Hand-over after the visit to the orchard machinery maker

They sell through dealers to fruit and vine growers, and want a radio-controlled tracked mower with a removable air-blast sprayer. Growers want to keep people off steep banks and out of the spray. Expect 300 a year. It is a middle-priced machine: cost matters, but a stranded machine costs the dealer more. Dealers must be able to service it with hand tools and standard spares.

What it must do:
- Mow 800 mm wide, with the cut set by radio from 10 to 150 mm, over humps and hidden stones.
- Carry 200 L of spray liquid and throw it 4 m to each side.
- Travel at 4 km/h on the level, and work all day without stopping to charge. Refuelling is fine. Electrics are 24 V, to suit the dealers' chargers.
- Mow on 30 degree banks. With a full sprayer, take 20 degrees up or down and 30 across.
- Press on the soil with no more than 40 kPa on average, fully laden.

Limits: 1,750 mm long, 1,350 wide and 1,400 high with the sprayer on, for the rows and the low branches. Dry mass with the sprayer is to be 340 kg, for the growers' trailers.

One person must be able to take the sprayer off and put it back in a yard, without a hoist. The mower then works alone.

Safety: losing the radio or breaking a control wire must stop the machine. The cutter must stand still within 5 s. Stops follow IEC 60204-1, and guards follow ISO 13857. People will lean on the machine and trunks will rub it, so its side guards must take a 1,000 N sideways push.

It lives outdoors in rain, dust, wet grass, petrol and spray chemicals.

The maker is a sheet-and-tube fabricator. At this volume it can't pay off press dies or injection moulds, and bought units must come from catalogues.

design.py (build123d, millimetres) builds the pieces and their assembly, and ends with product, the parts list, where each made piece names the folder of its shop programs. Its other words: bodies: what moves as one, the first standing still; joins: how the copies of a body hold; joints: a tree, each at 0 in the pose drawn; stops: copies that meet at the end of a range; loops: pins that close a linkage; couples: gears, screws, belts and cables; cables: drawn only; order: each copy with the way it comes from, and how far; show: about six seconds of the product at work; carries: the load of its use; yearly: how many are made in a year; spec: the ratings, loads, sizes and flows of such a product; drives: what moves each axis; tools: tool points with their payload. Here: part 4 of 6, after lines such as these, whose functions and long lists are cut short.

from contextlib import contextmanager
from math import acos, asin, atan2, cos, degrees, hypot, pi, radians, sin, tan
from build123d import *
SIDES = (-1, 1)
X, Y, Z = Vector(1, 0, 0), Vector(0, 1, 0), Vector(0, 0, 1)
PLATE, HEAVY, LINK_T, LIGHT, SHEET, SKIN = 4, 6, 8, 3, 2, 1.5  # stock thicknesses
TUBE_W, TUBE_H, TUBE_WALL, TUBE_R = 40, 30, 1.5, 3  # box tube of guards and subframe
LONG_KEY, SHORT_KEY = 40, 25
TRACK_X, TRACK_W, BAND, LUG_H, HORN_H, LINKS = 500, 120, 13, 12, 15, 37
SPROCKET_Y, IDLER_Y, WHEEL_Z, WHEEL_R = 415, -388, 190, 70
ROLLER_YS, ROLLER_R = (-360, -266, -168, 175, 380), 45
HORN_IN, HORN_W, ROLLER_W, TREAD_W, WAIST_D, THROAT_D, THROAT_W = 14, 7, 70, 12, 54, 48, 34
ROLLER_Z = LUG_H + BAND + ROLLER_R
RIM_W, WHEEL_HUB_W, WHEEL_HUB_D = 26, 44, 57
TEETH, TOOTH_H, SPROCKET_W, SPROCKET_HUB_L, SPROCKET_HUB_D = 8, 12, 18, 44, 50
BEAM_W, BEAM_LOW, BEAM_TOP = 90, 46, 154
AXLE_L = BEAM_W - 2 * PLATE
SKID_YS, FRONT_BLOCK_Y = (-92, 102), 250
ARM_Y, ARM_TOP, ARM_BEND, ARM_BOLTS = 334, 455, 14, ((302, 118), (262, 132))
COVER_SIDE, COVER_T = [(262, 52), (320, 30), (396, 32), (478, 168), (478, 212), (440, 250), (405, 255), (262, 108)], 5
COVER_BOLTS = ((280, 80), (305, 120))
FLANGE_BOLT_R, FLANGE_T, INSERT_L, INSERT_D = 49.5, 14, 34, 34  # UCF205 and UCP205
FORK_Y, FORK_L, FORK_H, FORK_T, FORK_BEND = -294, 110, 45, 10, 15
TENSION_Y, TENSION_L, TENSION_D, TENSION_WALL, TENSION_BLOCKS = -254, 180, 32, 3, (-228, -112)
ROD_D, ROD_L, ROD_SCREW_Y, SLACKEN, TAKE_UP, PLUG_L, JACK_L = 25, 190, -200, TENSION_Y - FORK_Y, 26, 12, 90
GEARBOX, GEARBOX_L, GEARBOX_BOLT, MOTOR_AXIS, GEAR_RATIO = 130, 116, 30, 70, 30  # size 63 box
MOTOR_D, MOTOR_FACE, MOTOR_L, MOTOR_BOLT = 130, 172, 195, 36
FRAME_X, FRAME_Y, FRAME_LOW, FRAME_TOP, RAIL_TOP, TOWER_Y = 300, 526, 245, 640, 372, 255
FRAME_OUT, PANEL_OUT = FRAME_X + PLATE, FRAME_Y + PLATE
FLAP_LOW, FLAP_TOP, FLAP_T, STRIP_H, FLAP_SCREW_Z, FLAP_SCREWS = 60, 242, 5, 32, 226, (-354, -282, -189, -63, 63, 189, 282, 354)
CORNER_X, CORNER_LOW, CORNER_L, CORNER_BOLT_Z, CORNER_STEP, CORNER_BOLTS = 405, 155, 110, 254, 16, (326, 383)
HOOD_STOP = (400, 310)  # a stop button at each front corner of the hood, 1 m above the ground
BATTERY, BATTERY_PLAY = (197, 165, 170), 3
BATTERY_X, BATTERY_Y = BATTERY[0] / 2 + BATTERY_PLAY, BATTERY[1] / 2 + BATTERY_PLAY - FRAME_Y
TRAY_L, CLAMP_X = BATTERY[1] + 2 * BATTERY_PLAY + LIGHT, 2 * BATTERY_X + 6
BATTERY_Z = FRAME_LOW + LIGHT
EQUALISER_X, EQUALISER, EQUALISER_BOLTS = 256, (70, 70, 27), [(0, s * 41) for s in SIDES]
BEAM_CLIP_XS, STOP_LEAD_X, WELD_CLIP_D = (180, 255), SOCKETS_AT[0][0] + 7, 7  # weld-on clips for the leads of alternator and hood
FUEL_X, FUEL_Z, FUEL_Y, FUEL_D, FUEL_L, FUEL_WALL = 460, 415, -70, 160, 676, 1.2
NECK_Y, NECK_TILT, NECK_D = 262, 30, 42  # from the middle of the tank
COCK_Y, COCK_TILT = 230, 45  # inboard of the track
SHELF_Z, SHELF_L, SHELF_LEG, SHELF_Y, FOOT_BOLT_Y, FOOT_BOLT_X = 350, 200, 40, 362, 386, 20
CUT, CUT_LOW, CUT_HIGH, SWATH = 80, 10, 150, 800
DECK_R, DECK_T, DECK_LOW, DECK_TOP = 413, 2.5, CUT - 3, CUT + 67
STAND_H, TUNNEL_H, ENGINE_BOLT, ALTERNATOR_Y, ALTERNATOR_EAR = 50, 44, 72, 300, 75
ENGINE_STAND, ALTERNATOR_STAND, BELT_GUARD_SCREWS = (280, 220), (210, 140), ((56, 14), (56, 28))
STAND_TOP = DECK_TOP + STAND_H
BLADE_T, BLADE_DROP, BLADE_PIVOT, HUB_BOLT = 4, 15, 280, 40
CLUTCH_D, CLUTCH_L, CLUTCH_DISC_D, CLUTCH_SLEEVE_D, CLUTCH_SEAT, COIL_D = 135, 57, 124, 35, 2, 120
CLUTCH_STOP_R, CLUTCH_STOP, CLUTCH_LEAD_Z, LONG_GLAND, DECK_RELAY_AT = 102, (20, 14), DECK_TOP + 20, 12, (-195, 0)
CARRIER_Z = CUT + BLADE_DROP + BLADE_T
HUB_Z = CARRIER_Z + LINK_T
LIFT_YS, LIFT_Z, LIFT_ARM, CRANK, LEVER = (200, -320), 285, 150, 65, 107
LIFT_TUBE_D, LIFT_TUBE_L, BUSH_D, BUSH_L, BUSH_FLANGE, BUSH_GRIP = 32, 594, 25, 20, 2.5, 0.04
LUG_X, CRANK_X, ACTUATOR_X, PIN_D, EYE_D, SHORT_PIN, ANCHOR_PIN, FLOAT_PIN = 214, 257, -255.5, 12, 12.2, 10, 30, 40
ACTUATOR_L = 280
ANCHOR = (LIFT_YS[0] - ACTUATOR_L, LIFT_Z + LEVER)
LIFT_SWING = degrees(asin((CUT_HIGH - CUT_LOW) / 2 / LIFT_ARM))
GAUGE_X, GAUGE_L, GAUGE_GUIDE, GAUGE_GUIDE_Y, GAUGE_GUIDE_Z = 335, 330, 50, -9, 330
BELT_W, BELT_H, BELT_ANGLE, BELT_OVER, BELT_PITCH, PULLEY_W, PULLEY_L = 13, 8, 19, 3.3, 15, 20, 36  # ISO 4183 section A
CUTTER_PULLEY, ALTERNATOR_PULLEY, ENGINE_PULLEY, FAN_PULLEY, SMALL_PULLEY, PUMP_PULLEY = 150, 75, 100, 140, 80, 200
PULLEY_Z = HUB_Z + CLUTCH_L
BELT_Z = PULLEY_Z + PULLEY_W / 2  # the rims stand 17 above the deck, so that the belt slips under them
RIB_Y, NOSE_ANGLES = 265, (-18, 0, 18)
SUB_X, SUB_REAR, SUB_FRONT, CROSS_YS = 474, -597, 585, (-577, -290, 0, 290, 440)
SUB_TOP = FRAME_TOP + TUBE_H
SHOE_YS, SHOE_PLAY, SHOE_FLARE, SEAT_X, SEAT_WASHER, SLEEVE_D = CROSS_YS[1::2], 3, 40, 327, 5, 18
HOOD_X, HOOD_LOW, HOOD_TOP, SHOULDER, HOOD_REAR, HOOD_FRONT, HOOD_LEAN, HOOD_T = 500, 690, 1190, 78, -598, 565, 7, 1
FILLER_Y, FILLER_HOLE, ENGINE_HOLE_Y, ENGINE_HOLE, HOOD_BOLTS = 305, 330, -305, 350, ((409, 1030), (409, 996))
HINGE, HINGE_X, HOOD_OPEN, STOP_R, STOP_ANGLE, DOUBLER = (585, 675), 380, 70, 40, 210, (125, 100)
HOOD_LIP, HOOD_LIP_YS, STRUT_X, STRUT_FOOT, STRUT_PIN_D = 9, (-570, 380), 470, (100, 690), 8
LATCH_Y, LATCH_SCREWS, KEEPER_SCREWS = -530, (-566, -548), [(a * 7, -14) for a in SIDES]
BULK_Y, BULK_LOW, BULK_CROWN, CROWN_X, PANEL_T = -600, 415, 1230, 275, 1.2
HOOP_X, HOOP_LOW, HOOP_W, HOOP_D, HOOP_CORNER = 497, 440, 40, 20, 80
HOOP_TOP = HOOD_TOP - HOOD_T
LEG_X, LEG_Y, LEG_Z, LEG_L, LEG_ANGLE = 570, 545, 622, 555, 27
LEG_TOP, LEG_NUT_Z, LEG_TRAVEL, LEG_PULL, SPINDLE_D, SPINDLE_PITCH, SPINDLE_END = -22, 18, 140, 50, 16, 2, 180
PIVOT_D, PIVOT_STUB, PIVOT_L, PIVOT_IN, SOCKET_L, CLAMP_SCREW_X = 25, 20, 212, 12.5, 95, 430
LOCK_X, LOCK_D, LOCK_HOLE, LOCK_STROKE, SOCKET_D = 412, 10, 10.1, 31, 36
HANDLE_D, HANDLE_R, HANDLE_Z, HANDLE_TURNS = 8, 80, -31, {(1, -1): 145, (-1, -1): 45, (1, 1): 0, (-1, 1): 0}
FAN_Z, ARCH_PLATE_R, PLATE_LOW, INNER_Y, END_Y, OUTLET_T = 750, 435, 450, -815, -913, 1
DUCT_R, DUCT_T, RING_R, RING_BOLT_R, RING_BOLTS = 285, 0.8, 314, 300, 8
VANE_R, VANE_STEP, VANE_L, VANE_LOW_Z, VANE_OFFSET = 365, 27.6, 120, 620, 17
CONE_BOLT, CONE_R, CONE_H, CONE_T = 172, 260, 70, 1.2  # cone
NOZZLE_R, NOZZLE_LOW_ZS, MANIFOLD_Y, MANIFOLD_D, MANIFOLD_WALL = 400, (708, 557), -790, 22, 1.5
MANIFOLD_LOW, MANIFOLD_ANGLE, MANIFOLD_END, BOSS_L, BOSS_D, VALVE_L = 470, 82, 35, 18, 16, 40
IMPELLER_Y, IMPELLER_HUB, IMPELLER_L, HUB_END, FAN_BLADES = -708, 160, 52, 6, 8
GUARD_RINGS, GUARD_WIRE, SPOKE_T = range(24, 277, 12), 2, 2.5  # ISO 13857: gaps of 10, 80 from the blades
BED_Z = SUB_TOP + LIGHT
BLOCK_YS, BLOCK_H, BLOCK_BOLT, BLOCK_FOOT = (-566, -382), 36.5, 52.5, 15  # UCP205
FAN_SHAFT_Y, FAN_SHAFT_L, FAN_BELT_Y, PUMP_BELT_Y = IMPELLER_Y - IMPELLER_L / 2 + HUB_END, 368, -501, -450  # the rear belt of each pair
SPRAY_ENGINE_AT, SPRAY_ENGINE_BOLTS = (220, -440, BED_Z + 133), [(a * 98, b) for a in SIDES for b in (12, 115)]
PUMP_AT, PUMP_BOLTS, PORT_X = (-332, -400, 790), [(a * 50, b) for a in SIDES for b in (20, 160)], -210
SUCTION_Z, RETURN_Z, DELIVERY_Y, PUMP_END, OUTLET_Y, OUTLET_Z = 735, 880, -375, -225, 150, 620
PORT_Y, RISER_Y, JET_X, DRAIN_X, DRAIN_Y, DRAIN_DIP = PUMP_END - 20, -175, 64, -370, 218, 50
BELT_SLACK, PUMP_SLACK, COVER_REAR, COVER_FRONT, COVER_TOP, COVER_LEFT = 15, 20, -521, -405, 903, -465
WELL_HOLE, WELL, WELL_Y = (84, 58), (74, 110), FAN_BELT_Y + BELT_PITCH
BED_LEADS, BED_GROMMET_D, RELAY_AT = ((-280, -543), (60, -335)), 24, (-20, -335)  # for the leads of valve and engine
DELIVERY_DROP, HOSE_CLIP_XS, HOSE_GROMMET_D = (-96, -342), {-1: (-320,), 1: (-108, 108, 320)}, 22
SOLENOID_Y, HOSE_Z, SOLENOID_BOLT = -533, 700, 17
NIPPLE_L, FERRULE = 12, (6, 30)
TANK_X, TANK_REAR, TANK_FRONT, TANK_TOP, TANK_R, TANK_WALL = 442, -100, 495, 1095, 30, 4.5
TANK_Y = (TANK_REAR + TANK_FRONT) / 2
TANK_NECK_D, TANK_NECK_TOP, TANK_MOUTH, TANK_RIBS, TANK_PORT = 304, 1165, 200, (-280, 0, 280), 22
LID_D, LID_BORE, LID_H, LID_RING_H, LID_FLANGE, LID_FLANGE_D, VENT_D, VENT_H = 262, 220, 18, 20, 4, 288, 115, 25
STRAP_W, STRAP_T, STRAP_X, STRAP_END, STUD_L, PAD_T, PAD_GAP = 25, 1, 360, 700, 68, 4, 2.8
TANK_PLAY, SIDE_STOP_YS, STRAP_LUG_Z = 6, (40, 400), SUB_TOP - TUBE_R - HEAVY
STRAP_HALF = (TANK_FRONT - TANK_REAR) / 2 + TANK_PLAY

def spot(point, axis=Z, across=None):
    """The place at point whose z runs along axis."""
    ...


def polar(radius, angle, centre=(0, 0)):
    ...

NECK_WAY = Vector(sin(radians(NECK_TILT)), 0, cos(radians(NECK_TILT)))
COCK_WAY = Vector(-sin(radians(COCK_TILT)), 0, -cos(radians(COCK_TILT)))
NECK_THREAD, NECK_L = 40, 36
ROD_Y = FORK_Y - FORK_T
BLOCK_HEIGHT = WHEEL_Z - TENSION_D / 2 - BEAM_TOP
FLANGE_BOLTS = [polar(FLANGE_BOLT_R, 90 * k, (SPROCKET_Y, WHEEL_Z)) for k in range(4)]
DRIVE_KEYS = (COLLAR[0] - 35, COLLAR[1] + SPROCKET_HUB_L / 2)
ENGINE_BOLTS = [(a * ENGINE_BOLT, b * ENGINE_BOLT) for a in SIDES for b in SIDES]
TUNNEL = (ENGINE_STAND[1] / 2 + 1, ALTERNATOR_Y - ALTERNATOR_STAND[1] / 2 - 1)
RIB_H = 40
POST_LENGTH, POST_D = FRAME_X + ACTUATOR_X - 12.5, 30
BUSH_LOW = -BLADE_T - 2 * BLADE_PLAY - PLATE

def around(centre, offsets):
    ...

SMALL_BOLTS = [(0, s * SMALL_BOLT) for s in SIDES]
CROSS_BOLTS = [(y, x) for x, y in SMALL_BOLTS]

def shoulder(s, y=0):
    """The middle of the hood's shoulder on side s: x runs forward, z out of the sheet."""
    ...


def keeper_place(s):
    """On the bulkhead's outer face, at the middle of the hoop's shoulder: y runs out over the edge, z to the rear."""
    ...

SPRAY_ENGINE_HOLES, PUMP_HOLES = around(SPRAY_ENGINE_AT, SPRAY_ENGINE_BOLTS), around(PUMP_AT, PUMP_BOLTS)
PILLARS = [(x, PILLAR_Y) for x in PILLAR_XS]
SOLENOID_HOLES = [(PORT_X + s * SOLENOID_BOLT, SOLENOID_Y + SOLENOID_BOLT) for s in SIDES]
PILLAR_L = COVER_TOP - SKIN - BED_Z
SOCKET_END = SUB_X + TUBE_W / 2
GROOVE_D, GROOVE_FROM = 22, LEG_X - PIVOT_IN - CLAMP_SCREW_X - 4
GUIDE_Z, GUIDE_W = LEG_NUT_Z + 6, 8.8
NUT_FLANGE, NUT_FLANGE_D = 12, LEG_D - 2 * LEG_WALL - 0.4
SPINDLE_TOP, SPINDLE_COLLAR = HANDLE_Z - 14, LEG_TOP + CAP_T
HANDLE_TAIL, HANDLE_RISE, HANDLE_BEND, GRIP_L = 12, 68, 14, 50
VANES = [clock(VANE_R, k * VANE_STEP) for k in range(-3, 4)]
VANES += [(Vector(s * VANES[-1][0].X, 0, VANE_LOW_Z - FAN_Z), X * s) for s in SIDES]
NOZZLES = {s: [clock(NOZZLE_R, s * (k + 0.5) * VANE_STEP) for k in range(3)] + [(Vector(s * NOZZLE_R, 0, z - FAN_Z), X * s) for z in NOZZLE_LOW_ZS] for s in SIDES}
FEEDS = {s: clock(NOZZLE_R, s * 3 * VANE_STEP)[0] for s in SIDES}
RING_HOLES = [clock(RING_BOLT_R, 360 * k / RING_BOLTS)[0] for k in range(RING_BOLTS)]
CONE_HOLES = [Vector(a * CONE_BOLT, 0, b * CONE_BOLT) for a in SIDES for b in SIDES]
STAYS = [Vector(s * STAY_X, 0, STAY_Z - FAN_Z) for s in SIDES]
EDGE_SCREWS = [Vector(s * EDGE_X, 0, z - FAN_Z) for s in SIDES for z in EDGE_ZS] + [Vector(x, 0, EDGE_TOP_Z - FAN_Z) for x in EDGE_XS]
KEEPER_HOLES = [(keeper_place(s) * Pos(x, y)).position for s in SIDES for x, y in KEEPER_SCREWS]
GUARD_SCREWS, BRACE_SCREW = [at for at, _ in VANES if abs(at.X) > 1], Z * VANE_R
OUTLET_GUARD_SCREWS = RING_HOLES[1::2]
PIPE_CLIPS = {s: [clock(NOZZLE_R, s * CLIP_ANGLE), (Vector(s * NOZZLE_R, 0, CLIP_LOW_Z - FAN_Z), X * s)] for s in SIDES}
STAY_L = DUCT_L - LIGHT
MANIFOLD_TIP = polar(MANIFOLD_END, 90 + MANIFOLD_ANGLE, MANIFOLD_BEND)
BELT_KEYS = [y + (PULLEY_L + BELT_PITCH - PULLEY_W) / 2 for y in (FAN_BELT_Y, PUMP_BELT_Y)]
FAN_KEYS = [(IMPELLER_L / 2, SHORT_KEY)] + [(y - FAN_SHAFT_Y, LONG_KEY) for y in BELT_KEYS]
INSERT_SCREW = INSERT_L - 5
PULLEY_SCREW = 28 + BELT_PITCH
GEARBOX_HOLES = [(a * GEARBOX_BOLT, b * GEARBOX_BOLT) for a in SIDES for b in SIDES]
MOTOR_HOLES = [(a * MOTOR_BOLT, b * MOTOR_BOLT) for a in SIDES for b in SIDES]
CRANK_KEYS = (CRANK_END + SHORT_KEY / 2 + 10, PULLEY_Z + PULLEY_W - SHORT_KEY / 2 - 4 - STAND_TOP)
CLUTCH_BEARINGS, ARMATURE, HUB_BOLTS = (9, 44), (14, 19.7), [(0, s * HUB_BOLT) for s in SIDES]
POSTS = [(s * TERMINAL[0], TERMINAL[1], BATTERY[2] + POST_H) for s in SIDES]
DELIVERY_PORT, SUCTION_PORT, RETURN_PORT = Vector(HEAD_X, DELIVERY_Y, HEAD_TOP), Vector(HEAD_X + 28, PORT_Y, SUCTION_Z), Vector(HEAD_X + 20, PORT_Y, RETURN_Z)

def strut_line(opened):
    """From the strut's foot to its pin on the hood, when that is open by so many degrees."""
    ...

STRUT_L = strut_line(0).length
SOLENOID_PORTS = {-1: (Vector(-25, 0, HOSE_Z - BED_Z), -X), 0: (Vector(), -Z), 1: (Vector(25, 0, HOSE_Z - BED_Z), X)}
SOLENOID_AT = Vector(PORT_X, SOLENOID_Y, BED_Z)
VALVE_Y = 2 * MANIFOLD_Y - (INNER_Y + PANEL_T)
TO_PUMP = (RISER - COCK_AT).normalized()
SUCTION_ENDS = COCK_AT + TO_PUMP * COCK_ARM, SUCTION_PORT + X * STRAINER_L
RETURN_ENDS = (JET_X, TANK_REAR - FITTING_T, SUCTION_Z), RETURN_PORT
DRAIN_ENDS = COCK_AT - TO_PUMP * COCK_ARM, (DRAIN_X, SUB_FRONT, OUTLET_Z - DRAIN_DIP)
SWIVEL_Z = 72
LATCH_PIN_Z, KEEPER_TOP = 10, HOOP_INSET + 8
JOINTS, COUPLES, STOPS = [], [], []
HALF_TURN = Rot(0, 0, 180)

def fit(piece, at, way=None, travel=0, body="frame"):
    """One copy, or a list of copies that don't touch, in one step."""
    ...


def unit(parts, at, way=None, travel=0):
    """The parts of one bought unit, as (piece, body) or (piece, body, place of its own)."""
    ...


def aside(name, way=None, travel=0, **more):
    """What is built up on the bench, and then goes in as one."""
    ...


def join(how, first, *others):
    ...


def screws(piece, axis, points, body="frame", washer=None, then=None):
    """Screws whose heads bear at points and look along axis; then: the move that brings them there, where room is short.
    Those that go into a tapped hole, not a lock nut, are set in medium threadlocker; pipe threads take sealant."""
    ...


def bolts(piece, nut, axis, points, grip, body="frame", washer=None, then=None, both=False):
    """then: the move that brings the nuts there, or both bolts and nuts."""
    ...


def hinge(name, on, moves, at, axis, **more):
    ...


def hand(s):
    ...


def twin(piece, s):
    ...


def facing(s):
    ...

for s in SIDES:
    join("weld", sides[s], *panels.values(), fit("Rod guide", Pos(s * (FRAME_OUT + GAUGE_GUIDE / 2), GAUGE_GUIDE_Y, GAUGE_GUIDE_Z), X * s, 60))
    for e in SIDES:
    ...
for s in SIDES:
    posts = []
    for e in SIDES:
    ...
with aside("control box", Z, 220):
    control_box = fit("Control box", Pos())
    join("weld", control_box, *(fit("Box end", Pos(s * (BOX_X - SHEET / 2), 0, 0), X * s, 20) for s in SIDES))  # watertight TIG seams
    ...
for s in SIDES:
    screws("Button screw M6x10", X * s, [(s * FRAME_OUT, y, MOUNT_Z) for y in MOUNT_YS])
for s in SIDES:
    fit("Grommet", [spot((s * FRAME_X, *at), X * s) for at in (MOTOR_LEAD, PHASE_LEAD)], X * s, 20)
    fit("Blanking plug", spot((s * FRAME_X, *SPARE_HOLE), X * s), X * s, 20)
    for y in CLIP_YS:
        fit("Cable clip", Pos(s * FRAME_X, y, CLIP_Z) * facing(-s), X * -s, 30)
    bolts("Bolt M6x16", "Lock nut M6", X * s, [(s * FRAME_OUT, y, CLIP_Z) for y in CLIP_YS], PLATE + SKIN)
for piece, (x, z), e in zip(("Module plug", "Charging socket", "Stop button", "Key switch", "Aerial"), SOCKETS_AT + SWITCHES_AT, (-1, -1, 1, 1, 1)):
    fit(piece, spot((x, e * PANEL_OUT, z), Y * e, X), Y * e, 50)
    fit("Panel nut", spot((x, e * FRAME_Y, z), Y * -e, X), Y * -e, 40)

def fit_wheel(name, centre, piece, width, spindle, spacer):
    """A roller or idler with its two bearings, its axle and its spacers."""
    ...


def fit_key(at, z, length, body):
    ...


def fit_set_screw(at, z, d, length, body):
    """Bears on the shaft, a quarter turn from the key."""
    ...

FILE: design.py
# The track units
for s in SIDES:
    side, out, x = hand(s), X * s, s * TRACK_X
    inside, outside = s * (TRACK_X - BEAM_W / 2), s * (TRACK_X + BEAM_W / 2)
    with aside(f"{side} beam", out, 120):
        beam = fit(twin("Track beam", s), Pos(x, 0, 0))
        blocks = fit("Tension block", [Pos(x, y, BEAM_TOP + BLOCK_HEIGHT / 2) for y in TENSION_BLOCKS], Z, 30)
        join("weld", beam, fit("Tension block", Pos(x, FRONT_BLOCK_Y, BEAM_TOP + BLOCK_HEIGHT / 2), Z, 30))
        web = fit("Beam web", Pos(inside + s * PLATE / 2, 0, 0), -Z, 20)
        ribs = fit("Beam rib", [Pos(x, y, 0) for y in TENSION_BLOCKS], -Z, 120)
        join("weld", beam, *blocks, web, *ribs)
        join("weld", web, *ribs)
        join("weld", fit("Tension tube", spot((x, TENSION_Y, WHEEL_Z), Y, -out), Z, 40), *blocks, fit("Tension plug", spot((x, TENSION_Y + TENSION_L, WHEEL_Z), -Y), Y, 20))
    bolts("Bolt M10x25", "Lock nut M10", -out, [(inside - s * HEAVY, e * y, z) for y, z in ARM_BOLTS for e in SIDES], HEAVY + PLATE)
    with aside(f"{side} skid", -Z, 80):
        skid = fit("Skid", Pos(x, 0, 0))
        join("weld", skid, *fit("Skid bar", [spot((x, y, ROLLER_Z), X) for y in SKID_YS], X, 60))
    wheels = {}
    for k, y in enumerate(ROLLER_YS, 1):
        name = f"{side} roller {k}"
        with aside(name, -Z, 100):
            wheels[name] = fit_wheel(name, Vector(x, y, ROLLER_Z), "Roller", ROLLER_W, "Roller axle", "Short spacer")
    with aside(f"{side} tensioner", -Y, ROD_L):
        join("weld", fit("Idler fork", Pos(x, FORK_Y, WHEEL_Z)), fit("Tension rod", spot((x, ROD_Y, WHEEL_Z), Y, X), Y, 30))
        with aside(f"{side} idler", -Y, 120):
            wheels[f"{side} idler"] = fit_wheel(f"{side} idler", Vector(x, IDLER_Y, WHEEL_Z), "Idler", WHEEL_HUB_W, "Wheel axle", "Axle spacer")
        for a in SIDES:
            screws("Button screw M10x25", X * a, [(x + a * (AXLE_L / 2 + FORK_T), IDLER_Y, WHEEL_Z)])
    fit("Nut M12", spot((x, TENSION_Y + TENSION_L + PLUG_L, WHEEL_Z), Y), Y, 20)
    screws(f"Bolt M12x{JACK_L}", Y, [(x, ROD_Y + ROD_L + JACK_L, WHEEL_Z)])
    screws("Bolt M8x20", -out, [(x - s * TENSION_D / 2, ROD_SCREW_Y, WHEEL_Z)], washer=8)
    for wall, way, ys in ((inside, -out, ROLLER_YS), (outside, out, ROLLER_YS[:-1])):
        screws("Button screw M10x20", way, [(wall, y, ROLLER_Z) for y in ys])
        screws("Bolt M8x16", way, [(wall, y, ROLLER_Z) for y in SKID_YS])
    drive, track, motor = spot((s * FRAME_OUT, SPROCKET_Y, WHEEL_Z), out, Z), f"{side} sprocket", f"{side} motor"
    flange = spot((s * (FRAME_OUT + MOTOR_AXIS), SPROCKET_Y, WHEEL_Z + MOTOR_FACE), Z, Y)
    with aside(f"{side} gearmotor", [out * 8, Z * 540]):
        _, output, pinion = unit([("Gearbox case", "frame"), ("Gearbox output", track), ("Gearbox input", motor, flange)], drive)
        stator, rotor = unit([("Motor stator", "frame"), ("Motor rotor", motor)], flange, Z, 60)
        screws("Bolt M8x25", -Z, [(flange * Pos(a, b, -12)).position for a, b in MOTOR_HOLES])
    screws("Bolt M8x16", -out, [(drive * Pos(a, b, -PLATE)).position for a, b in GEARBOX_HOLES])
    with aside(f"{side} drive shaft", out, 260):
        fit("Drive shaft", drive, body=track)
        for z in DRIVE_KEYS:
            fit_key(drive, z, LONG_KEY, track)
        sprocket = fit("Sprocket", spot((x, SPROCKET_Y, WHEEL_Z), out, Z), out, 100, track)
    insert = spot((s * (TRACK_X + SPROCKET_W / 2 + INSERT_L), SPROCKET_Y, WHEEL_Z), -out, Y * -s)
    with aside(f"{side} sprocket cover", out, 60):
        fit("Sprocket cover", Pos(outside + min(s, 0) * COVER_T, 0, 0))
        unit([("Flange bearing housing", "frame"), ("Flange bearing insert", track)], insert, -out, 20)
        bolts("Bolt M10x35", "Lock nut M10", -out, [(outside - s * FLANGE_T, y, z) for y, z in FLANGE_BOLTS], FLANGE_T + COVER_T)
    screws("Button screw M10x25", out, [(outside + s * COVER_T, ROLLER_YS[-1], ROLLER_Z)])
    bolts("Bolt M8x20", "Lock nut M8", out, [(outside + s * COVER_T, y, z) for y, z in COVER_BOLTS], COVER_T + PLATE, then=Vector(0, -20, -120))
    fit_set_screw(insert, INSERT_SCREW, 6, 6, track)
    belt = fit("Track", Pos(x, 0, 0), "wound")
    hinge(f"{side} track", "frame", track, (x, SPROCKET_Y, WHEEL_Z), -X)
    hinge(motor, "frame", motor, flange.position, Z)
    COUPLES.append({"follows": motor, "drive": f"{side} track", "ratio": s * GEAR_RATIO, "between": [pinion, output], "unit": True})
    COUPLES += [{"follows": name, "drive": f"{side} track", "between": [rim, sprocket], "belt": belt} for name, rim in wheels.items()]

# The lift
for y, body in zip(LIFT_YS, ("front lift", "rear lift")):
    with aside(body, -Z, 300):
        tube = fit("Lift tube", spot((0, y, LIFT_Z), X), body=body)
        join("weld", tube, fit("Lift arm", spot((LUG_X + 1, y, LIFT_Z), X, Y), X, 100, body), fit("Lift arm", spot((-LUG_X - 1, y, LIFT_Z), -X, Y), -X, 100, body))
        join("weld", tube, fit("Lift crank", spot((CRANK_X, y, LIFT_Z), X, Z), X, 60, body))
        if y == LIFT_YS[0]:
            join("weld", tube, *(fit("Lift lever", spot((ACTUATOR_X + a * (FLOAT_PIN - PLATE - 1) / 2 - PLATE / 2, y, LIFT_Z), X, Z), -X, 80, body) for a in (1, -1)))
        for s in SIDES:
            join("press", tube, fit("Lift bush", spot((s * LIFT_TUBE_L / 2, y, LIFT_Z), X * s), X * s, 30, body))
        fit("Lift axle", spot((0, y, LIFT_Z), X), X, 620)
    for s in SIDES:
        screws("Bolt M10x20", X * s, [(s * FRAME_OUT, y, LIFT_Z)])
    hinge(body, "frame", body, (0, y, LIFT_Z), X, range=[-LIFT_SWING, LIFT_SWING])


def fit_pin(length, point, axis, body, jammed=True, then=None, both=False):
    """A shoulder screw as a pivot, jammed by a nut behind the link that it is screwed into."""
    fit(f"Shoulder screw 12x{length}", spot(point, axis), [axis * (length + 20), then] if both else axis, length + 20, body)
    if jammed:
        fit("Thin nut M10", spot(Vector(point) - axis * LINK_T, -axis), [-axis * 10, then] if then else -axis, 10, body)


fit("Tie bar", spot((CRANK_X - 1, sum(LIFT_YS) / 2, LIFT_Z + CRANK), -X, Y), [Y * 40, Z * 330], body="tie bar")
for y, body in zip(LIFT_YS, ("front lift", "rear lift")):
    fit_pin(SHORT_PIN, (CRANK_X, y, LIFT_Z + CRANK), -X, body, then=Vector(0, 150, 300), both=True)
ACTUATOR_AT = Vector(ACTUATOR_X, *ANCHOR)
unit([("Actuator case", "actuator"), ("Actuator rod", "actuator rod")], Pos(ACTUATOR_AT), Z, 280)
fit_pin(ANCHOR_PIN, (POST_LENGTH - FRAME_X, *ANCHOR), X, "frame", jammed=False)
float_pin = ACTUATOR_AT + Vector(FLOAT_PIN / 2, ACTUATOR_L, 0)
fit_pin(FLOAT_PIN, float_pin, -X, "actuator rod", jammed=False)
fit("Lock nut M10", spot(float_pin, X), X, 25, "actuator rod")


def fit_pulley(d, at, way, body):
    pulley = fit(f"Pulley {d}", at, way, 120, body)
    fit_set_screw(at, PULLEY_SCREW, 8, 12, body)
    return pulley


def fit_belt(piece, first, second, axis, body="frame"):
    return fit(piece, spot(first, axis, Vector(second) - Vector(first)), "wound", body=body)  # endless: laid on slack, and tensioned in the slots of its drive


# The deck, with engine, alternator and cutter
with aside("deck", -Z, 500):
    top = fit("Deck top", Pos(0, 0, DECK_TOP - DECK_T), body="deck")
    skirt, engine_stand = fit("Deck skirt", Pos(0, 0, DECK_LOW), -Z, 20, "deck"), fit("Engine stand", Pos(0, 0, DECK_TOP), Z, 20, "deck")
    join("weld", top, skirt, engine_stand, fit("Alternator stand", Pos(0, ALTERNATOR_Y, DECK_TOP), Z, 60, "deck"), fit("Belt tunnel", Pos(0, sum(TUNNEL) / 2, DECK_TOP), Z, 60, "deck"))
    join("weld", engine_stand, fit("Stand end", Pos(0, -ENGINE_STAND[1] / 2, DECK_TOP), Z, 60, "deck"))
    join("weld", skirt, *fit("Deck nose", [Rot(0, 0, angle) * Pos(0, DECK_R, 0) for angle in NOSE_ANGLES], Y, 40, "deck"))
    join("weld", top, fit("Clutch stop", Pos(-CLUTCH_STOP_R, 0, DECK_TOP - DECK_T), -Z, 80, "deck"))
    for s in SIDES:
        for y, e in zip(LIFT_YS, (1, -1)):
            lug = fit("Deck lug", Pos(s * (LUG_X - LINK_T / 2), y + LIFT_ARM, LIFT_Z), Z, 60, "deck")
            join("weld", top, lug)
            join("weld", fit("Deck rib", spot((0, 0, DECK_TOP + RIB_H / 2), Z * s * e, X * s), Z, 160, "deck"), top, engine_stand, lug)
    fit("Height rod", [Pos(s * GAUGE_X, 0, DECK_TOP - 17 + GAUGE_L) for s in SIDES], Z, 30, "deck")
    fit("Nut M12", [Pos(s * GAUGE_X, 0, DECK_TOP) for s in SIDES], Z, 330, "deck")
    fit("Nut M12", [spot((s * GAUGE_X, 0, DECK_TOP - DECK_T), -Z) for s in SIDES], -Z, 80, "deck")
    fit("Clutch gland", spot((-ENGINE_STAND[0] / 2, 0, CLUTCH_LEAD_Z), -X), -X, 20, "deck")  # keeps the clutch's lead off the pulley
    fit("Gland nut", spot((PLATE - ENGINE_STAND[0] / 2, 0, CLUTCH_LEAD_Z), X), X, 15, "deck")
    fit("Ignition relay", Pos(*DECK_RELAY_AT, DECK_TOP), Z, 60, "deck")
    screws("Button screw M4x8", -Z, [(x, y, DECK_TOP - DECK_T) for x, y in around(DECK_RELAY_AT, SMALL_BOLTS)], "deck")
    engine = Pos(0, 0, STAND_TOP)
    with aside("mower engine", Z, 250):
        unit([("Mower engine", "deck"), ("Mower crankshaft", "cutter")], engine)
        for z in CRANK_KEYS:
            fit_key(engine, z, SHORT_KEY, "cutter")
    screws("Bolt M10x20", -Z, [(x, y, STAND_TOP - PLATE) for x, y in ENGINE_BOLTS], "deck")
    cutter_pulley = fit(f"Pulley {CUTTER_PULLEY}", spot((0, 0, PULLEY_Z + PULLEY_W), -Z, X), -Z, 120, "cutter")
    _, alternator = unit([("Alternator", "deck"), ("Alternator rotor", "alternator")], Pos(0, ALTERNATOR_Y, STAND_TOP), Z, 350)
    bolts("Bolt M8x30", "Lock nut M8", Z, [(s * ALTERNATOR_EAR, ALTERNATOR_Y, STAND_TOP + 12) for s in SIDES], 12 + PLATE, "deck")
    belt = fit_belt("Alternator belt", (0, 0, BELT_Z), (0, ALTERNATOR_Y, BELT_Z), Z, "deck")  # up through the deck and under both rims; for a new one clutch and cutter come off by the middle bolt
    fit("Belt guard", Pos(0, ALTERNATOR_Y, DECK_TOP), Y, 80, "deck")
    for s in SIDES:
        screws("Button screw M4x8", X * s, [(s * (ALTERNATOR_STAND[0] / 2 + SKIN), ALTERNATOR_Y + y, DECK_TOP + z) for y, z in BELT_GUARD_SCREWS], "deck", then=Y * 80)
    with aside("cutter", -Z, 100):
        fit("Blade carrier", Pos(0, 0, CARRIER_Z), body="carrier")
        _, *clutch = unit([("Clutch field", "deck"), ("Clutch rotor", "cutter"), ("Clutch armature", "carrier")], Pos(0, 0, HUB_Z), Z, 20)
        screws("Bolt M10x20", -Z, [(x, y, CARRIER_Z) for x, y in HUB_BOLTS], "carrier")
        for s in SIDES:
            name, pivot = f"{hand(s)} blade", Vector(s * BLADE_PIVOT, 0, CARRIER_Z)
            fit("Cutter blade", facing(s) * Pos(BLADE_PIVOT, 0, CUT), -Z, 20, name)
            fit("Blade bush", Pos(pivot), -Z, 30, "carrier")
            bolts("Bolt M12x35", "Lock nut M12", -Z, [pivot + Z * BUSH_LOW], LINK_T - BUSH_LOW, "carrier")
            hinge(name, "carrier", name, pivot - Z * BLADE_T / 2, Z)  # flung out in work; it folds back at a stone
    fit("Thick washer M12", spot((0, 0, HUB_Z + CLUTCH_SEAT), -Z), -Z, 30, "cutter")
    screws("Bolt M12x35", -Z, [(0, 0, HUB_Z + CLUTCH_SEAT - SEAT_WASHER)], "cutter")
for s in SIDES:
    for y in LIFT_YS:
        fit_pin(SHORT_PIN, (s * LUG_X, y + LIFT_ARM, LIFT_Z), X * s, "deck", then=Vector(0, -150 if y > 0 else 0, 300))
STROKE = [hypot(ACTUATOR_L - LEVER * sin(radians(a)), LEVER * (1 - cos(radians(a)))) - ACTUATOR_L for a in (LIFT_SWING, -LIFT_SWING)]
hinge("deck pivot", "front lift", "deck", (0, LIFT_YS[0] + LIFT_ARM, LIFT_Z), X, range=[-LIFT_SWING, LIFT_SWING])
hinge("tie bar", "front lift", "tie bar", (CRANK_X - 5, LIFT_YS[0], LIFT_Z + CRANK), X, range=[-LIFT_SWING, LIFT_SWING])
hinge("actuator pivot", "frame", "actuator", ACTUATOR_AT, X, range=[-4, 1])
JOINTS.append({"name": "deck lift", "type": "slide", "on": "actuator", "moves": "actuator rod", "at": ACTUATOR_AT + Y * 200, "axis": -Y, "range": [-STROKE[1], -STROKE[0]]})
LOOPS = [{"between": ["actuator rod", "front lift"], "at": ACTUATOR_AT + Y * ACTUATOR_L, "axis": X},
         {"between": ["tie bar", "rear lift"], "at": (CRANK_X - 5, LIFT_YS[1], LIFT_Z + CRANK), "axis": X},
         {"between": ["deck", "rear lift"], "at": (0, LIFT_YS[1] + LIFT_ARM, LIFT_Z), "axis": X}]
hinge("cutter", "deck", "cutter", (0, 0, STAND_TOP), -Z)
hinge("blade clutch", "cutter", "carrier", (0, 0, HUB_Z + CLUTCH_BEARINGS[0]), -Z, holds_by=clutch)
hinge("alternator", "deck", "alternator", (0, ALTERNATOR_Y, STAND_TOP), -Z)
COUPLES.append({"follows": "alternator", "drive": "cutter", "between": [alternator, cutter_pulley], "belt": belt})

# Batteries, flaps and fuel tank. The terminals are reached through the side plates; the batteries lift out once the module is parked
fit("Battery equaliser", Pos(EQUALISER_X, BATTERY_Y, BATTERY_Z), Z, 420)
screws("Button screw M4x8", -Z, [(x, y, FRAME_LOW) for x, y in around((EQUALISER_X, BATTERY_Y), EQUALISER_BOLTS)])
for s in SIDES:
    fit("Battery", Pos(s * BATTERY_X, BATTERY_Y, BATTERY_Z), Z, 420)
fit("Battery clamp", Pos(0, BATTERY_Y, BATTERY_Z + BATTERY[2]), Z, 250)
bolts("Bolt M8x190", "Lock nut M8", Z, [(s * CLAMP_X, BATTERY_Y, BATTERY_Z + BATTERY[2] + PLATE) for s in SIDES], PLATE + BATTERY[2] + LIGHT)
MINUS, MID_PLUS, MID_MINUS, PLUS = [Vector(s * BATTERY_X, BATTERY_Y, BATTERY_Z) + post for s in SIDES for post in POSTS]
for piece, post in (("Battery fuses", PLUS), ("Starter fuse", MID_PLUS)):
    fit(piece, Pos(post), Z, 230)
screws("Bolt M6x12", Z, [post + Z * LIGHT for post in (PLUS, MID_PLUS)])
screws("Bolt M6x12", Z, [MINUS, MID_MINUS], washer=6)
for e, turn in ((-1, Pos()), (1, HALF_TURN)):
    fit("Flap", turn * Pos(0, -PANEL_OUT, 0), Y * e, 80)
    fit("Flap strip", turn * Pos(0, -PANEL_OUT - FLAP_T, 0), Y * e, 80)
    bolts("Bolt M6x20", "Lock nut M6", Y * e, [(x, e * (PANEL_OUT + FLAP_T + SHEET), FLAP_SCREW_Z) for x in FLAP_SCREWS], SHEET + FLAP_T + PLATE)
for s in SIDES:
    fit(twin("Corner plate", s), Pos(0, SHEET - FRAME_Y, 0), [Y * 20, Z * -170])  # inside the panel's ear, clear of the flap
bolts("Bolt M8x20", "Lock nut M8", -Y, [(s * x, -PANEL_OUT, CORNER_BOLT_Z) for s in SIDES for x in CORNER_BOLTS], SHEET + PLATE, washer=8)
with aside("fuel tank", X, 220):
    middle = Vector(FUEL_X, FUEL_Y, FUEL_Z)
    shell = fit("Fuel shell", Pos(middle))
    for e in SIDES:
        end = fit("Fuel end", spot(middle + Y * e * FUEL_L / 2, Y * e), Y * e, 20)
        join("weld", end, shell, fit("Fuel foot", Pos(FUEL_X, FUEL_Y, SHELF_Z) * facing(e), Y * e, 20))
    neck, drain = spot(middle + Y * NECK_Y + NECK_WAY * (FUEL_D / 2 - 8), NECK_WAY), middle + Y * COCK_Y + COCK_WAY * (FUEL_D / 2 + 12)
    join("weld", shell, fit("Fuel neck", neck, NECK_WAY, 30), fit("Weld boss", spot(drain, -COCK_WAY), COCK_WAY, 20))
    unit([("Fuel cap", "frame"), ("Cap valve", "frame")], neck * Pos(0, 0, NECK_L), NECK_WAY, 45)
    fit("Fuel cock", spot(drain, COCK_WAY, -Y), COCK_WAY, 20)
bolts("Bolt M8x20", "Lock nut M8", Z, [(FUEL_X + s * FOOT_BOLT_X, FUEL_Y + e * FOOT_BOLT_Y, SHELF_Z + PLATE) for s in SIDES for e in SIDES], PLATE + LIGHT)


def on_fan(y, point=(0, 0, 0)):
    return Vector(point) + Vector(0, y, FAN_Z)


def lengthwise(point):
    """The place of a shaft or hub that runs along y, with its set screw on top."""
    return spot(point, Y, -X)


def clamp_place(point, way):
    return spot(Vector(point) + way * 5, way)


def fit_hose(piece, ends):
    """A low-pressure hose. ends: the copy that each end is pushed on, the hose's end there, and the way along the hose. The clamps are hung on the barbs first."""
    clamps = [fit("Large hose clamp", clamp_place(point, way), way, 30) for _, point, way in ends]
    name = fit(piece, Pos(), "threaded")  # bent by hand and pushed onto its barbs
    join("press", name, *(fitting for fitting, _, _ in ends))
    join("clamp", name, *clamps)


def fit_pressure_hose(piece, ports, clips=()):
    """ports: the foot and the axis of each."""
    ends = [fit("Hose end", spot(point + way * NIPPLE_L, way), way, 15) for point, way in ports]
    name = fit(piece, Pos(), "threaded")
    join("crimp", name, *ends)
    join("clamp", name, *clips)


def fit_pillow_block(y, way, travel):
    at = lengthwise(on_fan(y - 14))
    housing, _ = unit([("Pillow block housing", "frame"), ("Pillow block insert", "fan")], at, way, travel)
    fit_set_screw(at, INSERT_SCREW, 6, 6, "fan")
    return housing, at


def bolt_pillow_block(y):
    bolts("Bolt M10x35", "Lock nut M10", Z, [(s * BLOCK_BOLT, y, FAN_Z - BLOCK_H + BLOCK_FOOT) for s in SIDES], BLOCK_FOOT + PLATE)


def leg(s, e):
    return f"{'rear' if e < 0 else 'front'} {hand(s)} leg"


plungers = {}

# The sprayer module
with aside("sprayer", Z, 300):
    middle = FRAME_TOP + TUBE_H / 2
    rails = {-1: fit("Sub rail", Pos(-SUB_X, SUB_REAR, middle))}
    cross = dict(zip(CROSS_YS, fit("Cross tube", [Pos(0, y, middle) for y in CROSS_YS], X, 20)))
    rails[1] = fit("Sub rail", Pos(SUB_X, SUB_REAR, middle), X, 20)
    for y in SHOE_YS:
        join("weld", cross[y], *fit("Crush sleeve", [Pos(s * SEAT_X, y, FRAME_TOP) for s in SIDES], Z, 40))  # dressed flush
    join("weld", cross[CROSS_YS[-1]], fit("Hose hanger", Pos(DRAIN_X, CROSS_YS[-1], OUTLET_Z), -Z, 20))
    for y in CROSS_YS[1:]:
        join("weld", cross[y], fit("Weld clip", spot((STOP_LEAD_X, y, FRAME_TOP), -Z, -X), -Z, 20))
    join("weld", rails[1], fit("Strut lug", Pos(STRUT_X - SHORT_PIN / 2, *STRUT_FOOT), Z, 20))
    bed = fit("Engine bed", Pos(0, 0, SUB_TOP), Z, 20)
    join("weld", bed, cross[CROSS_YS[0]], cross[CROSS_YS[1]], *fit("Bearing pedestal", [Pos(0, y, BED_Z) for y in BLOCK_YS], Z, 20))
    join("weld", bed, fit("Belt well", spot((0, WELL_Y, SUB_TOP), -Z, Y), -Z, 50))
    for s in SIDES:
        join("weld", rails[s], *cross.values())
        for e in SIDES:
            socket = fit("Leg socket", spot((s * SOCKET_END, e * LEG_Y, LEG_Z), X * -s, -Z), -Z, 20)
            name, at = leg(s, e) + " lock", Vector(s * LOCK_X, e * (LEG_Y - SOCKET_D / 2), LEG_Z)
            plungers[s, e] = unit([("Plunger sleeve", "frame"), ("Plunger pin", name)], spot(at, Y * -e), [Y * -e * 40, Z * -80])
            join("weld", socket, rails[s], plungers[s, e][0])  # the pin is taken out of its sleeve until the frame is coated
            JOINTS.append({"name": name, "type": "slide", "on": "frame", "moves": name, "at": at, "axis": Y * -e, "range": [0, LOCK_STROKE], "holds_by": plungers[s, e]})
        for y in SHOE_YS:
            join("weld", cross[y], fit("Module shoe", Pos(s * (FRAME_X - SHOE_PLAY), y, FRAME_TOP) * facing(s), -Z, 50))
        join("weld", rails[s], *fit("Side stop", [Pos(s * (TANK_X + TANK_PLAY + HEAVY / 2), y, 0) for y in SIDE_STOP_YS], Z, 40))
        horns = fit("Tank stop", Pos(s * HINGE_X, CROSS_YS[2] - TUBE_W / 2, SUB_TOP) * Rot(0, 0, -90), -Y, 20), fit("Hinge bracket", Pos(s * HINGE_X, *HINGE), Y, 150)
        for e, horn, y in zip(SIDES, horns, CROSS_YS[2::2]):
            join("weld", horn, cross[y], fit("Strap lug", Pos(s * STRAP_X, TANK_Y + e * STRAP_HALF, STRAP_LUG_Z) * facing(s), Z, 80))
        stop = screws("Cap screw M8x10", X * s, [(s * (HINGE_X + LINK_T / 2), *polar(STOP_R, STOP_ANGLE, HINGE))], then=Z * 80)[0]
    knee, crown = HOOP_TOP - HOOP_CORNER, HOOP_X - HOOP_CORNER
    hoop = [fit(piece, spot((x, BULK_Y, z), way, Y.cross(Vector(way))), -Y, 30) for piece, x, z, way in (
        ("Hoop upright", -HOOP_X, HOOP_LOW, Z), ("Hoop shoulder", -HOOP_X, knee, X + Z), ("Hoop bar", -crown, HOOP_TOP, X),
        ("Hoop shoulder", crown, HOOP_TOP, X - Z), ("Hoop upright mirrored", HOOP_X, knee, -Z))]
    for first, second in zip([rails[-1]] + hoop, hoop + [rails[1]]):
        join("weld", first, second)
    for s, p, upright in zip(SIDES, STAYS, (hoop[0], hoop[-1])):  # butt welds, dressed flush toward the bulkhead
        join("weld", upright, fit("Stay lug", spot(on_fan(BULK_Y, p), Y, X * s), -Y, 30))
    join("weld", hoop[2], fit("Brace lug", spot(on_fan(BULK_Y, BRACE_SCREW), Y, Z), -Y, 30))

    fit("Bed grommet", [Pos(x, y, SUB_TOP) for x, y in (*BED_LEADS, DELIVERY_DROP)], Z, 20)
    shaft = lengthwise(on_fan(FAN_SHAFT_Y))
    with aside("fan shaft", Z, 80):
        fit("Fan shaft", shaft, body="fan")
        for z, length in FAN_KEYS[1:]:
            fit_key(shaft, z, length, "fan")
        fan_pulley = fit_pulley(FAN_PULLEY, lengthwise(on_fan(FAN_BELT_Y - PULLEY_W / 2)), Y, "fan")
        small_pulley = fit_pulley(SMALL_PULLEY, lengthwise(on_fan(PUMP_BELT_Y - PULLEY_W / 2)), Y, "fan")
        fit_pillow_block(BLOCK_YS[0], -Y, 220)
    bolt_pillow_block(BLOCK_YS[0])
    with aside("sprayer engine", Z, 550):
        unit([("Sprayer engine", "frame"), ("Sprayer crankshaft", "sprayer engine", lengthwise(SPRAY_ENGINE_AT))], Pos(SPRAY_ENGINE_AT))
        fit_key(lengthwise(SPRAY_ENGINE_AT), BELT_KEYS[0] - SPRAY_ENGINE_AT[1], LONG_KEY, "sprayer engine")
        engine_belt = Vector(SPRAY_ENGINE_AT[0], FAN_BELT_Y, SPRAY_ENGINE_AT[2])
        engine_pulley = fit_pulley(ENGINE_PULLEY, lengthwise(engine_belt - Y * PULLEY_W / 2), -Y, "sprayer engine")
    with aside("pump", Z, 550):
        pump, _ = unit([("Pump", "frame"), ("Pump crankshaft", "pump", lengthwise(PUMP_AT))], Pos())
        fit_key(lengthwise(PUMP_AT), BELT_KEYS[1] - PUMP_AT[1], LONG_KEY, "pump")
        pump_belt = Vector(PUMP_AT[0], PUMP_BELT_Y, PUMP_AT[2])
        pump_pulley = fit_pulley(PUMP_PULLEY, lengthwise(pump_belt - Y * PULLEY_W / 2), -Y, "pump")
    screws("Bolt M10x20", -Z, [(x, y, SUB_TOP) for x, y in SPRAY_ENGINE_HOLES + PUMP_HOLES], washer=10)
    # Each stage has a matched pair of belts. They pass over the shaft's front end before its pillow block goes on, and through the well under the fan's pulley; they are changed the same way
    belts = [[fit_belt(piece, first + Y * k * BELT_PITCH, second + Y * k * BELT_PITCH, Y) for k in range(2)][0]
             for piece, first, second in (("Fan belt", engine_belt, on_fan(FAN_BELT_Y)), ("Pump belt", on_fan(PUMP_BELT_Y), pump_belt))]
    housing, at = fit_pillow_block(BLOCK_YS[1], Y, 60)
    bolt_pillow_block(BLOCK_YS[1])
    join("clamp", housing, fit("Bearing cap", at, Y, 40))
    fit("Ignition relay", Pos(*RELAY_AT, BED_Z) * Rot(0, 0, 90), Z, 150)
    screws("Button screw M4x8", -Z, [(x, y, SUB_TOP) for x, y in around(RELAY_AT, CROSS_BOLTS)])
    fit("Solenoid valve", Pos(SOLENOID_AT), Z, 150)
    screws("Bolt M6x12", -Z, [(x, y, SUB_TOP) for x, y in SOLENOID_HOLES])
    hose_clips = {s: fit("Hose clip", [Pos(x, SOLENOID_Y, BED_Z) * Rot(0, 0, 90) for x in HOSE_CLIP_XS[s]], Z, 150) for s in SIDES}
    screws("Bolt M6x12", -Z, [(x, SOLENOID_Y, SUB_TOP) for s in SIDES for x in HOSE_CLIP_XS[s]])
    strainer = fit("Strainer", spot(SUCTION_PORT, X), X, 30)
    with aside("liquid tank", Z, 550):
        tank, sump = fit("Liquid tank", Pos()), spot((PORT_X, OUTLET_Y, SUB_TOP), -Z, TO_PUMP)
        port = fit("Tank fitting", spot((JET_X, TANK_REAR, SUCTION_Z), -Y), -Y, 20)
        join("weld", tank, port, fit("Tank outlet", sump, -Z, 20))  # with a hot plate
        join("rests", fit("Filler basket", Pos(0, FILLER_Y, TANK_NECK_TOP), Z, 130), tank)
        lid_ring, _, _ = unit([("Lid ring", "frame", Pos(0, FILLER_Y, TANK_NECK_TOP)), ("Tank lid", "frame"), ("Lid vent", "frame")], Pos(0, FILLER_Y, TANK_NECK_TOP + LID_RING_H), Z, 40)
        join("weld", tank, lid_ring)
        tank_cock, lever = unit([("Tank cock", "frame"), ("Tank cock lever", "tank cock")], sump, -Z, 20)
        hinge("tank cock", "frame", "tank cock", (PORT_X, OUTLET_Y, OUTLET_Z), Z, range=[0, 180], holds_by=[tank_cock, lever])
    for s in SIDES:
        with aside(f"{hand(s)} strap", Z, 550):
            join("glue", fit("Tank strap", Pos(s * STRAP_X, TANK_Y, 0)),
                 *fit("Strap pad", [Pos(s * STRAP_X, TANK_Y + e * (STRAP_HALF - 60), TANK_TOP + PAD_GAP) * Rot(0, 0, 90) for e in SIDES], -Z, 20))
    fit("Lock nut M8", [spot((s * STRAP_X, TANK_Y + e * STRAP_HALF, STRAP_LUG_Z), -Z) for s in SIDES for e in SIDES], -Z, 35)
    fit_hose("Return hose", [(port, RETURN_ENDS[0], -Y), (pump, RETURN_ENDS[1], X)])
    fit_hose("Suction hose", [(tank_cock, SUCTION_ENDS[0], TO_PUMP), (strainer, SUCTION_ENDS[1], X)])
    fit_hose("Drain hose", [(tank_cock, DRAIN_ENDS[0], -TO_PUMP)])

    with aside("bulkhead", -Y, 160):
        fit("Bulkhead", Pos(on_fan(BULK_Y)))
        fit("Hose grommet", [spot((FEEDS[s].X, BULK_Y, HOSE_Z), -Y) for s in SIDES], -Y, 20)
        fit("Intake guard", Pos(on_fan(BULK_Y)), Y, 20)
        bolts("Button screw M6x12", "Lock nut M6", -Y, [on_fan(BULK_Y - PANEL_T, p) for p in GUARD_SCREWS], PANEL_T + SPOKE_T)
    bolts("Bolt M6x16", "Lock nut M6", -Y, [on_fan(BULK_Y - PANEL_T, p) for p in EDGE_SCREWS], PANEL_T + LIGHT, washer=6)
    fit_key(shaft, *FAN_KEYS[0], "fan")
    fit("Impeller", lengthwise(on_fan(IMPELLER_Y)), -Y, 120, "fan")
    screws("Bolt M10x25", -Y, [on_fan(FAN_SHAFT_Y - HUB_END)], "fan", washer=10)
    with aside("fan case", -Y, 220):
        duct = fit("Duct", spot(on_fan(BULK_Y - PANEL_T), -Y))
        join("weld", duct, fit("Duct ring", Pos(on_fan(BULK_Y - PANEL_T)), Y, 20))
        join("weld", fit("Inner plate", Pos(on_fan(INNER_Y + PANEL_T)), -Y, 20), duct, fit("Top brace", Pos(on_fan(BULK_Y - PANEL_T, BRACE_SCREW)), Z, 100))
        fit("Outlet guard", Pos(on_fan(INNER_Y)) * HALF_TURN, -Y, 20)
        for p in OUTLET_GUARD_SCREWS:
            bolts("Button screw M6x12", "Lock nut M6", -Y, [on_fan(INNER_Y - SPOKE_T, p)], SPOKE_T + PANEL_T, then=p)
        for s in SIDES:
            clips = fit("Pipe clip", [spot(on_fan(INNER_Y + PANEL_T, p), Y, way) for p, way in PIPE_CLIPS[s]], Y, 250)
            screws("Button screw M6x10", -Y, [on_fan(INNER_Y, p) for p, _ in PIPE_CLIPS[s]])
            with aside(f"{hand(s)} manifold", Y, 250):
                pipe = fit(twin("Manifold", s), Pos(on_fan(MANIFOLD_Y)))
                join("weld", pipe, *fit("Weld boss", [spot(on_fan(INNER_Y + PANEL_T, p), Y) for p, _ in NOZZLES[s]], -Y, 20), fit("Weld boss", spot(on_fan(VALVE_Y, FEEDS[s]), -Y), Y, 20))
                onward = Vector(-s * sin(radians(MANIFOLD_ANGLE)), 0, cos(radians(MANIFOLD_ANGLE)))
                for point, way in (((s * NOZZLE_R, 0, MANIFOLD_LOW - FAN_Z), -Z), ((s * MANIFOLD_TIP[0], 0, MANIFOLD_TIP[1]), onward)):
                    join("weld", pipe, fit("Manifold cap", spot(on_fan(MANIFOLD_Y, point), way), way, 20))
                name, at = f"{hand(s)} valve", spot(on_fan(VALVE_Y, FEEDS[s]), Y, Z * s)
                pair = unit([("Ball valve", "frame"), ("Ball valve lever", name)], at, Y, 20)
                hinge(name, "frame", name, (at * Pos(0, 0, 22)).position, X, range=[0, 90], holds_by=pair)
            join("snap", pipe, *clips)
            for k, (p, way) in enumerate(NOZZLES[s], 1):
                name = f"{hand(s)} nozzle {k}"
                pair = unit([("Nozzle body", "frame"), ("Nozzle head", name)], spot(on_fan(INNER_Y, p), -Y, way), -Y, 110)
                hinge(name, "frame", name, on_fan(INNER_Y - SWIVEL_Z, p), Y, range=[-30, 30], holds_by=pair)
        outlet = (INNER_Y + END_Y) / 2
        fit("Vane", [spot(on_fan(outlet, p), way.cross(Y) * (-1 if way.X < 0 else 1), way) * Pos(0, 0, -VANE_OFFSET) for p, way in VANES], -Y, 110)
        for p, way in VANES:
            fit("Bolt M8x16", spot(on_fan(INNER_Y + PANEL_T, p), Y), [Y * 140, (way if abs(p.X) > 1 else X) * 120])
            fit("Lock nut M8", spot(on_fan(INNER_Y - OUTLET_T, p), -Y), [Y * -25, way * 120])
        fit("Outlet floor", Pos(0, outlet, PLATE_LOW), -Z, 50)
        fit("Stay", [spot(on_fan(INNER_Y + PANEL_T + STAY_L / 2, p), Y) for p in STAYS], -Z, 60)
        screws("Bolt M6x12", -Y, [on_fan(INNER_Y - OUTLET_T, p) for p in STAYS])
        with aside("end plate", -Y, 100):
            fit("End plate", Pos(on_fan(END_Y)))
            fit("Deflector cone", spot(on_fan(END_Y), Y, X), Y, 20)
            bolts("Bolt M8x16", "Lock nut M8", -Y, [on_fan(END_Y - OUTLET_T, p) for p in CONE_HOLES], OUTLET_T + CONE_T, washer=8)
        for p, way in VANES:
            bolts("Bolt M8x16", "Lock nut M8", -Y, [on_fan(END_Y - OUTLET_T, p)], 2 * OUTLET_T, washer=8, then=way * 120)
        for s, p in zip(SIDES, STAYS):
            bolts("Button screw M6x12", "Lock nut M6", -Y, [on_fan(END_Y - OUTLET_T, p)], 2 * OUTLET_T, then=X * s * 120)
    for p in RING_HOLES:
        bolts("Bolt M6x12", "Lock nut M6", -Y, [on_fan(BULK_Y - PANEL_T - SHEET, p)], SHEET + PANEL_T, then=p if abs(p.X) > 1 else p + X * RING_R / 2, both=True)
    fit("Stay foot", [Pos(on_fan(BULK_Y - PANEL_T, p)) for p in STAYS], -Z, 80)
    screws("Bolt M6x20", Y, [on_fan(BULK_Y + LIGHT, p) for p in STAYS], then=Z * -100)
    fit("Bolt M6x16", spot(on_fan(BULK_Y + LIGHT, BRACE_SCREW), Y), [Y * 60, Z * 150])
    fit("Lock nut M6", spot(on_fan(BULK_Y - PANEL_T - SHEET, BRACE_SCREW), -Y), [Y * -25, X * 100])

    fit_pressure_hose("Delivery hose", [(DELIVERY_PORT, Z), (SOLENOID_AT, -Z)])
    for s in SIDES:
        fit_pressure_hose(f"{hand(s).capitalize()} spray hose", [(SOLENOID_AT + SOLENOID_PORTS[s][0], X * s), (on_fan(VALVE_Y + VALVE_L, FEEDS[s]), Y)], hose_clips[s])
    fit("Latch keeper", [keeper_place(s) for s in SIDES], -Y, 20)
    bolts("Button screw M4x14", "Lock nut M4", -Y, [p - Y * SHEET for p in KEEPER_HOLES], SHEET + PANEL_T + LIGHT)
    fit("Cover pillar", [Pos(x, y, BED_Z + PILLAR_L / 2) for x, y in PILLARS], Z, 20)
    for x, y in PILLARS:
        screws("Bolt M6x12", -Z, [(x, y, SUB_TOP)], then=Vector(60, 0, -120))
    fit("Rear belt cover", Pos(), Z, 550)
    fit("Front belt cover", Pos(), Z, 550)
    fit("Cover filler", Pos(), Z, 550)
    screws("Bolt M6x12", Z, [(x, y, COVER_TOP + SKIN) for x, y in PILLARS])
for p in (Vector(s * SEAT_X, y, FRAME_TOP - HEAVY) for s in SIDES for y in SHOE_YS):
    way = [Z * -40, Y * -p.Y, Vector(p.X, 0, -150)]
    fit("Thick washer M12", spot(p, -Z), way)
    fit("Bolt M12x30", spot(p - Z * SEAT_WASHER, -Z), way)
hinge("fan", "frame", "fan", on_fan(BLOCK_YS[0]), -Y)
hinge("sprayer engine", "frame", "sprayer engine", SPRAY_ENGINE_AT, -Y)
hinge("pump", "frame", "pump", PUMP_AT, -Y)
COUPLES += [{"follows": "sprayer engine", "drive": "fan", "between": [engine_pulley, fan_pulley], "belt": belts[0]},
            {"follows": "pump", "drive": "fan", "between": [pump_pulley, small_pulley], "belt": belts[1]}]

# The hood tips forward once its latches are lifted; a gas strut helps it up, and locks when it is right out
STRUT_AT, STRUT_TOP = Vector(STRUT_X, *STRUT_FOOT), Vector(STRUT_X, *HOOD_BOLTS[0])
with aside("gas strut", X, 60):
    strut = unit([("Strut rod", "strut rod"), ("Strut tube", "strut tube")], spot(STRUT_AT, strut_line(0), X))
    fit("Strut post", spot(STRUT_TOP + X * SHORT_PIN / 2, X), X, 20, "hood")
    fit("Shoulder screw 8x10", spot(STRUT_TOP + X * SHORT_PIN / 2, -X), -X, 30, "hood")
fit("Shoulder screw 8x10", spot(STRUT_AT - X * SHORT_PIN / 2, X), X, 30)
with aside("hood", Z, 650):
    hood = fit("Hood", Pos(), body="hood")
    leaning = Pos(0, HOOD_FRONT, HOOD_LOW) * Rot(-HOOD_LEAN, 0, 0)
    front = fit("Hood front", leaning, Y, 80, "hood")
    leaves = fit("Hinge leaf", [Pos(s * (HINGE_X + LINK_T / 2 + 1 + LINK_T / 2), *HINGE) for s in SIDES], Y, 80, "hood")
    join("weld", front, hood, *leaves)
    for s in SIDES:
        join("weld", fit("Hinge doubler", leaning * spot((s * (HOOD_X - HOOD_T), 0, DOUBLER[1] / 2 + 2), Z * s, X * s), -Y, 30, "hood"), front, hood)
    join("weld", hood, fit("Strut doubler", Pos(HOOD_X - HOOD_T, 0, 0), -X, 30, "hood"))  # spot welds
    hood_stops, ahead = [leaning * spot((s * HOOD_STOP[0], HOOD_T, HOOD_STOP[1]), Y, X) for s in SIDES], Y.rotate(Axis.X, -HOOD_LEAN)
    fit("Stop button", hood_stops, ahead, 50, "hood")
    fit("Panel nut", [at * spot((0, 0, -HOOD_T), -Z) for at in hood_stops], -ahead, 40, "hood")
    for s in SIDES:
        name, at, out = f"{hand(s)} latch", shoulder(s, LATCH_Y), Vector(s, 0, 1).normalized()
        pair = unit([("Latch base", "hood"), ("Latch hook", name)], at, out, 30)
        bolts("Button screw M4x10", "Lock nut M4", out, [shoulder(s, y).position + out * 2 for y in LATCH_SCREWS], 2 + HOOD_T, "hood")
        hinge(name, "hood", name, at.position + out * LATCH_PIN_Z, out.cross(Y), range=[0, 60], holds_by=pair)
for s in SIDES:
    fit_pin(SHORT_PIN, (s * (HINGE_X + LINK_T / 2), *HINGE), X * s, "frame")
screws("Bolt M6x12", X, [(HOOD_X, *HOOD_BOLTS[0])], "hood")
UNLATCHED = {"left latch": 60, "right latch": 60}
hinge("hood", "frame", "hood", (0, *HINGE), -X, range=[0, HOOD_OPEN], after=UNLATCHED, holds_by=strut)
hinge("strut pivot", "frame", "strut rod", STRUT_AT, -X, range=[0, strut_line(0).get_angle(strut_line(HOOD_OPEN))], after=UNLATCHED)
JOINTS.append({"name": "strut", "type": "slide", "on": "strut rod", "moves": "strut tube", "at": STRUT_AT + strut_line(0) / 2, "axis": strut_line(0).normalized(),
               "range": [0, strut_line(HOOD_OPEN).length - STRUT_L], "after": UNLATCHED})
LOOPS.append({"between": ["strut tube", "hood"], "at": STRUT_TOP, "axis": X})
STOPS.append({"joint": "hood", "at": HOOD_OPEN, "between": [leaves[-1], stop]})

# The parking legs, for the empty module: unlocked, drawn out, swung over the top until the pin locks them upright, clamped against rattle, and wound down.
# They lift it by 73, which takes its shoes 33 clear of the base. For work each is unlocked, its clamp screw backed off by 2, and pulled right out
LEG_SWING, LEG_TURNS = 270 - LEG_ANGLE, 360 * LEG_TRAVEL / SPINDLE_PITCH
for s in SIDES:
    for e in SIDES:
        name = leg(s, e)
        crank, foot, swing = name + " crank", name + " foot", -s * e * LEG_SWING
        down = Vector(0, -e * cos(radians(LEG_ANGLE)), sin(radians(LEG_ANGLE)))
        at = spot((s * LEG_X, e * LEG_Y, LEG_Z), down, X * s)
        turn = at * Rot(0, 0, (180 if s * e > 0 else 0) - s * e * HANDLE_TURNS[s, e])
        with aside(name, X * s, 200, aside={plungers[s, e][1]: Y * -e * LOCK_STROKE}):
            outer = fit("Leg outer tube", at, body=name)
            pivot = fit(twin("Leg pivot", s * e), at * spot((-PIVOT_IN, 0, 0), -X, Z), X * -s, 20, name)
            join("weld", outer, pivot, fit("Leg cap", at * Pos(0, 0, LEG_TOP), -down, 20, name))
            with aside(foot, down, 300):
                inner = fit("Leg inner tube", at * Pos(0, 0, LEG_NUT_Z + NUT_FLANGE), body=foot)
                nut = fit("Leg nut", at * Pos(0, 0, LEG_NUT_Z), -down, 20, foot)
                join("weld", inner, nut, fit("Leg foot", at * Pos(0, 0, LEG_L - PLATE), down, 20, foot))
                spindle = fit("Leg spindle", turn, -down, SPINDLE_END, crank)
            guide = screws("Cap screw M5x5", X * -s, [(at * Pos(-NUT_FLANGE_D / 2, 0, GUIDE_Z)).position], foot)[0]
            handle = fit("Leg crank", turn * Pos(0, 0, HANDLE_Z), (turn * Pos(0, 1, 0)).position - turn.position, 40, crank)
            screws("Set screw M6x10", -down, [(at * Pos(0, 0, SPINDLE_TOP)).position], crank)
            join("press", handle, fit("Crank grip", turn * spot((0, HANDLE_R, HANDLE_Z - HANDLE_RISE + GRIP_L), -Z), -down, 60, crank))
        fit("Thin nut M8", spot((s * CLAMP_SCREW_X, e * LEG_Y, LEG_Z - SOCKET_D / 2), -Z), -Z, 20)
        clamp = screws("Bolt M8x20", -Z, [(s * CLAMP_SCREW_X, e * LEG_Y, LEG_Z - GROOVE_D / 2 - 20)])[0]
        JOINTS.append({"name": name, "type": "turn-slide", "on": "frame", "moves": name, "at": (s * SUB_X, e * LEG_Y, LEG_Z), "axis": X * s,
                       "range": {"slide": [0, LEG_PULL], "turn": sorted([0, swing])}, "after": {name + " lock": LOCK_STROKE}, "holds_by": [clamp, pivot]})
        hinge(crank, name, crank, at.position, -down, range=[0, LEG_TURNS], after={name + " lock": LOCK_STROKE, name + ".slide": LEG_PULL})
        JOINTS.append({"name": foot, "type": "slide", "on": name, "moves": foot, "at": at.position + down * 100, "axis": down, "range": [0, LEG_TRAVEL]})
        COUPLES.append({"follows": foot, "drive": crank, "ratio": SPINDLE_PITCH / 360, "between": [nut, spindle]})
        STOPS += [{"joint": foot, "at": end, "between": [guide, outer]} for end in (0, LEG_TRAVEL)]
        STOPS += [{"joint": name + ".slide", "at": end, "between": [clamp, pivot]} for end in (0, LEG_PULL)]
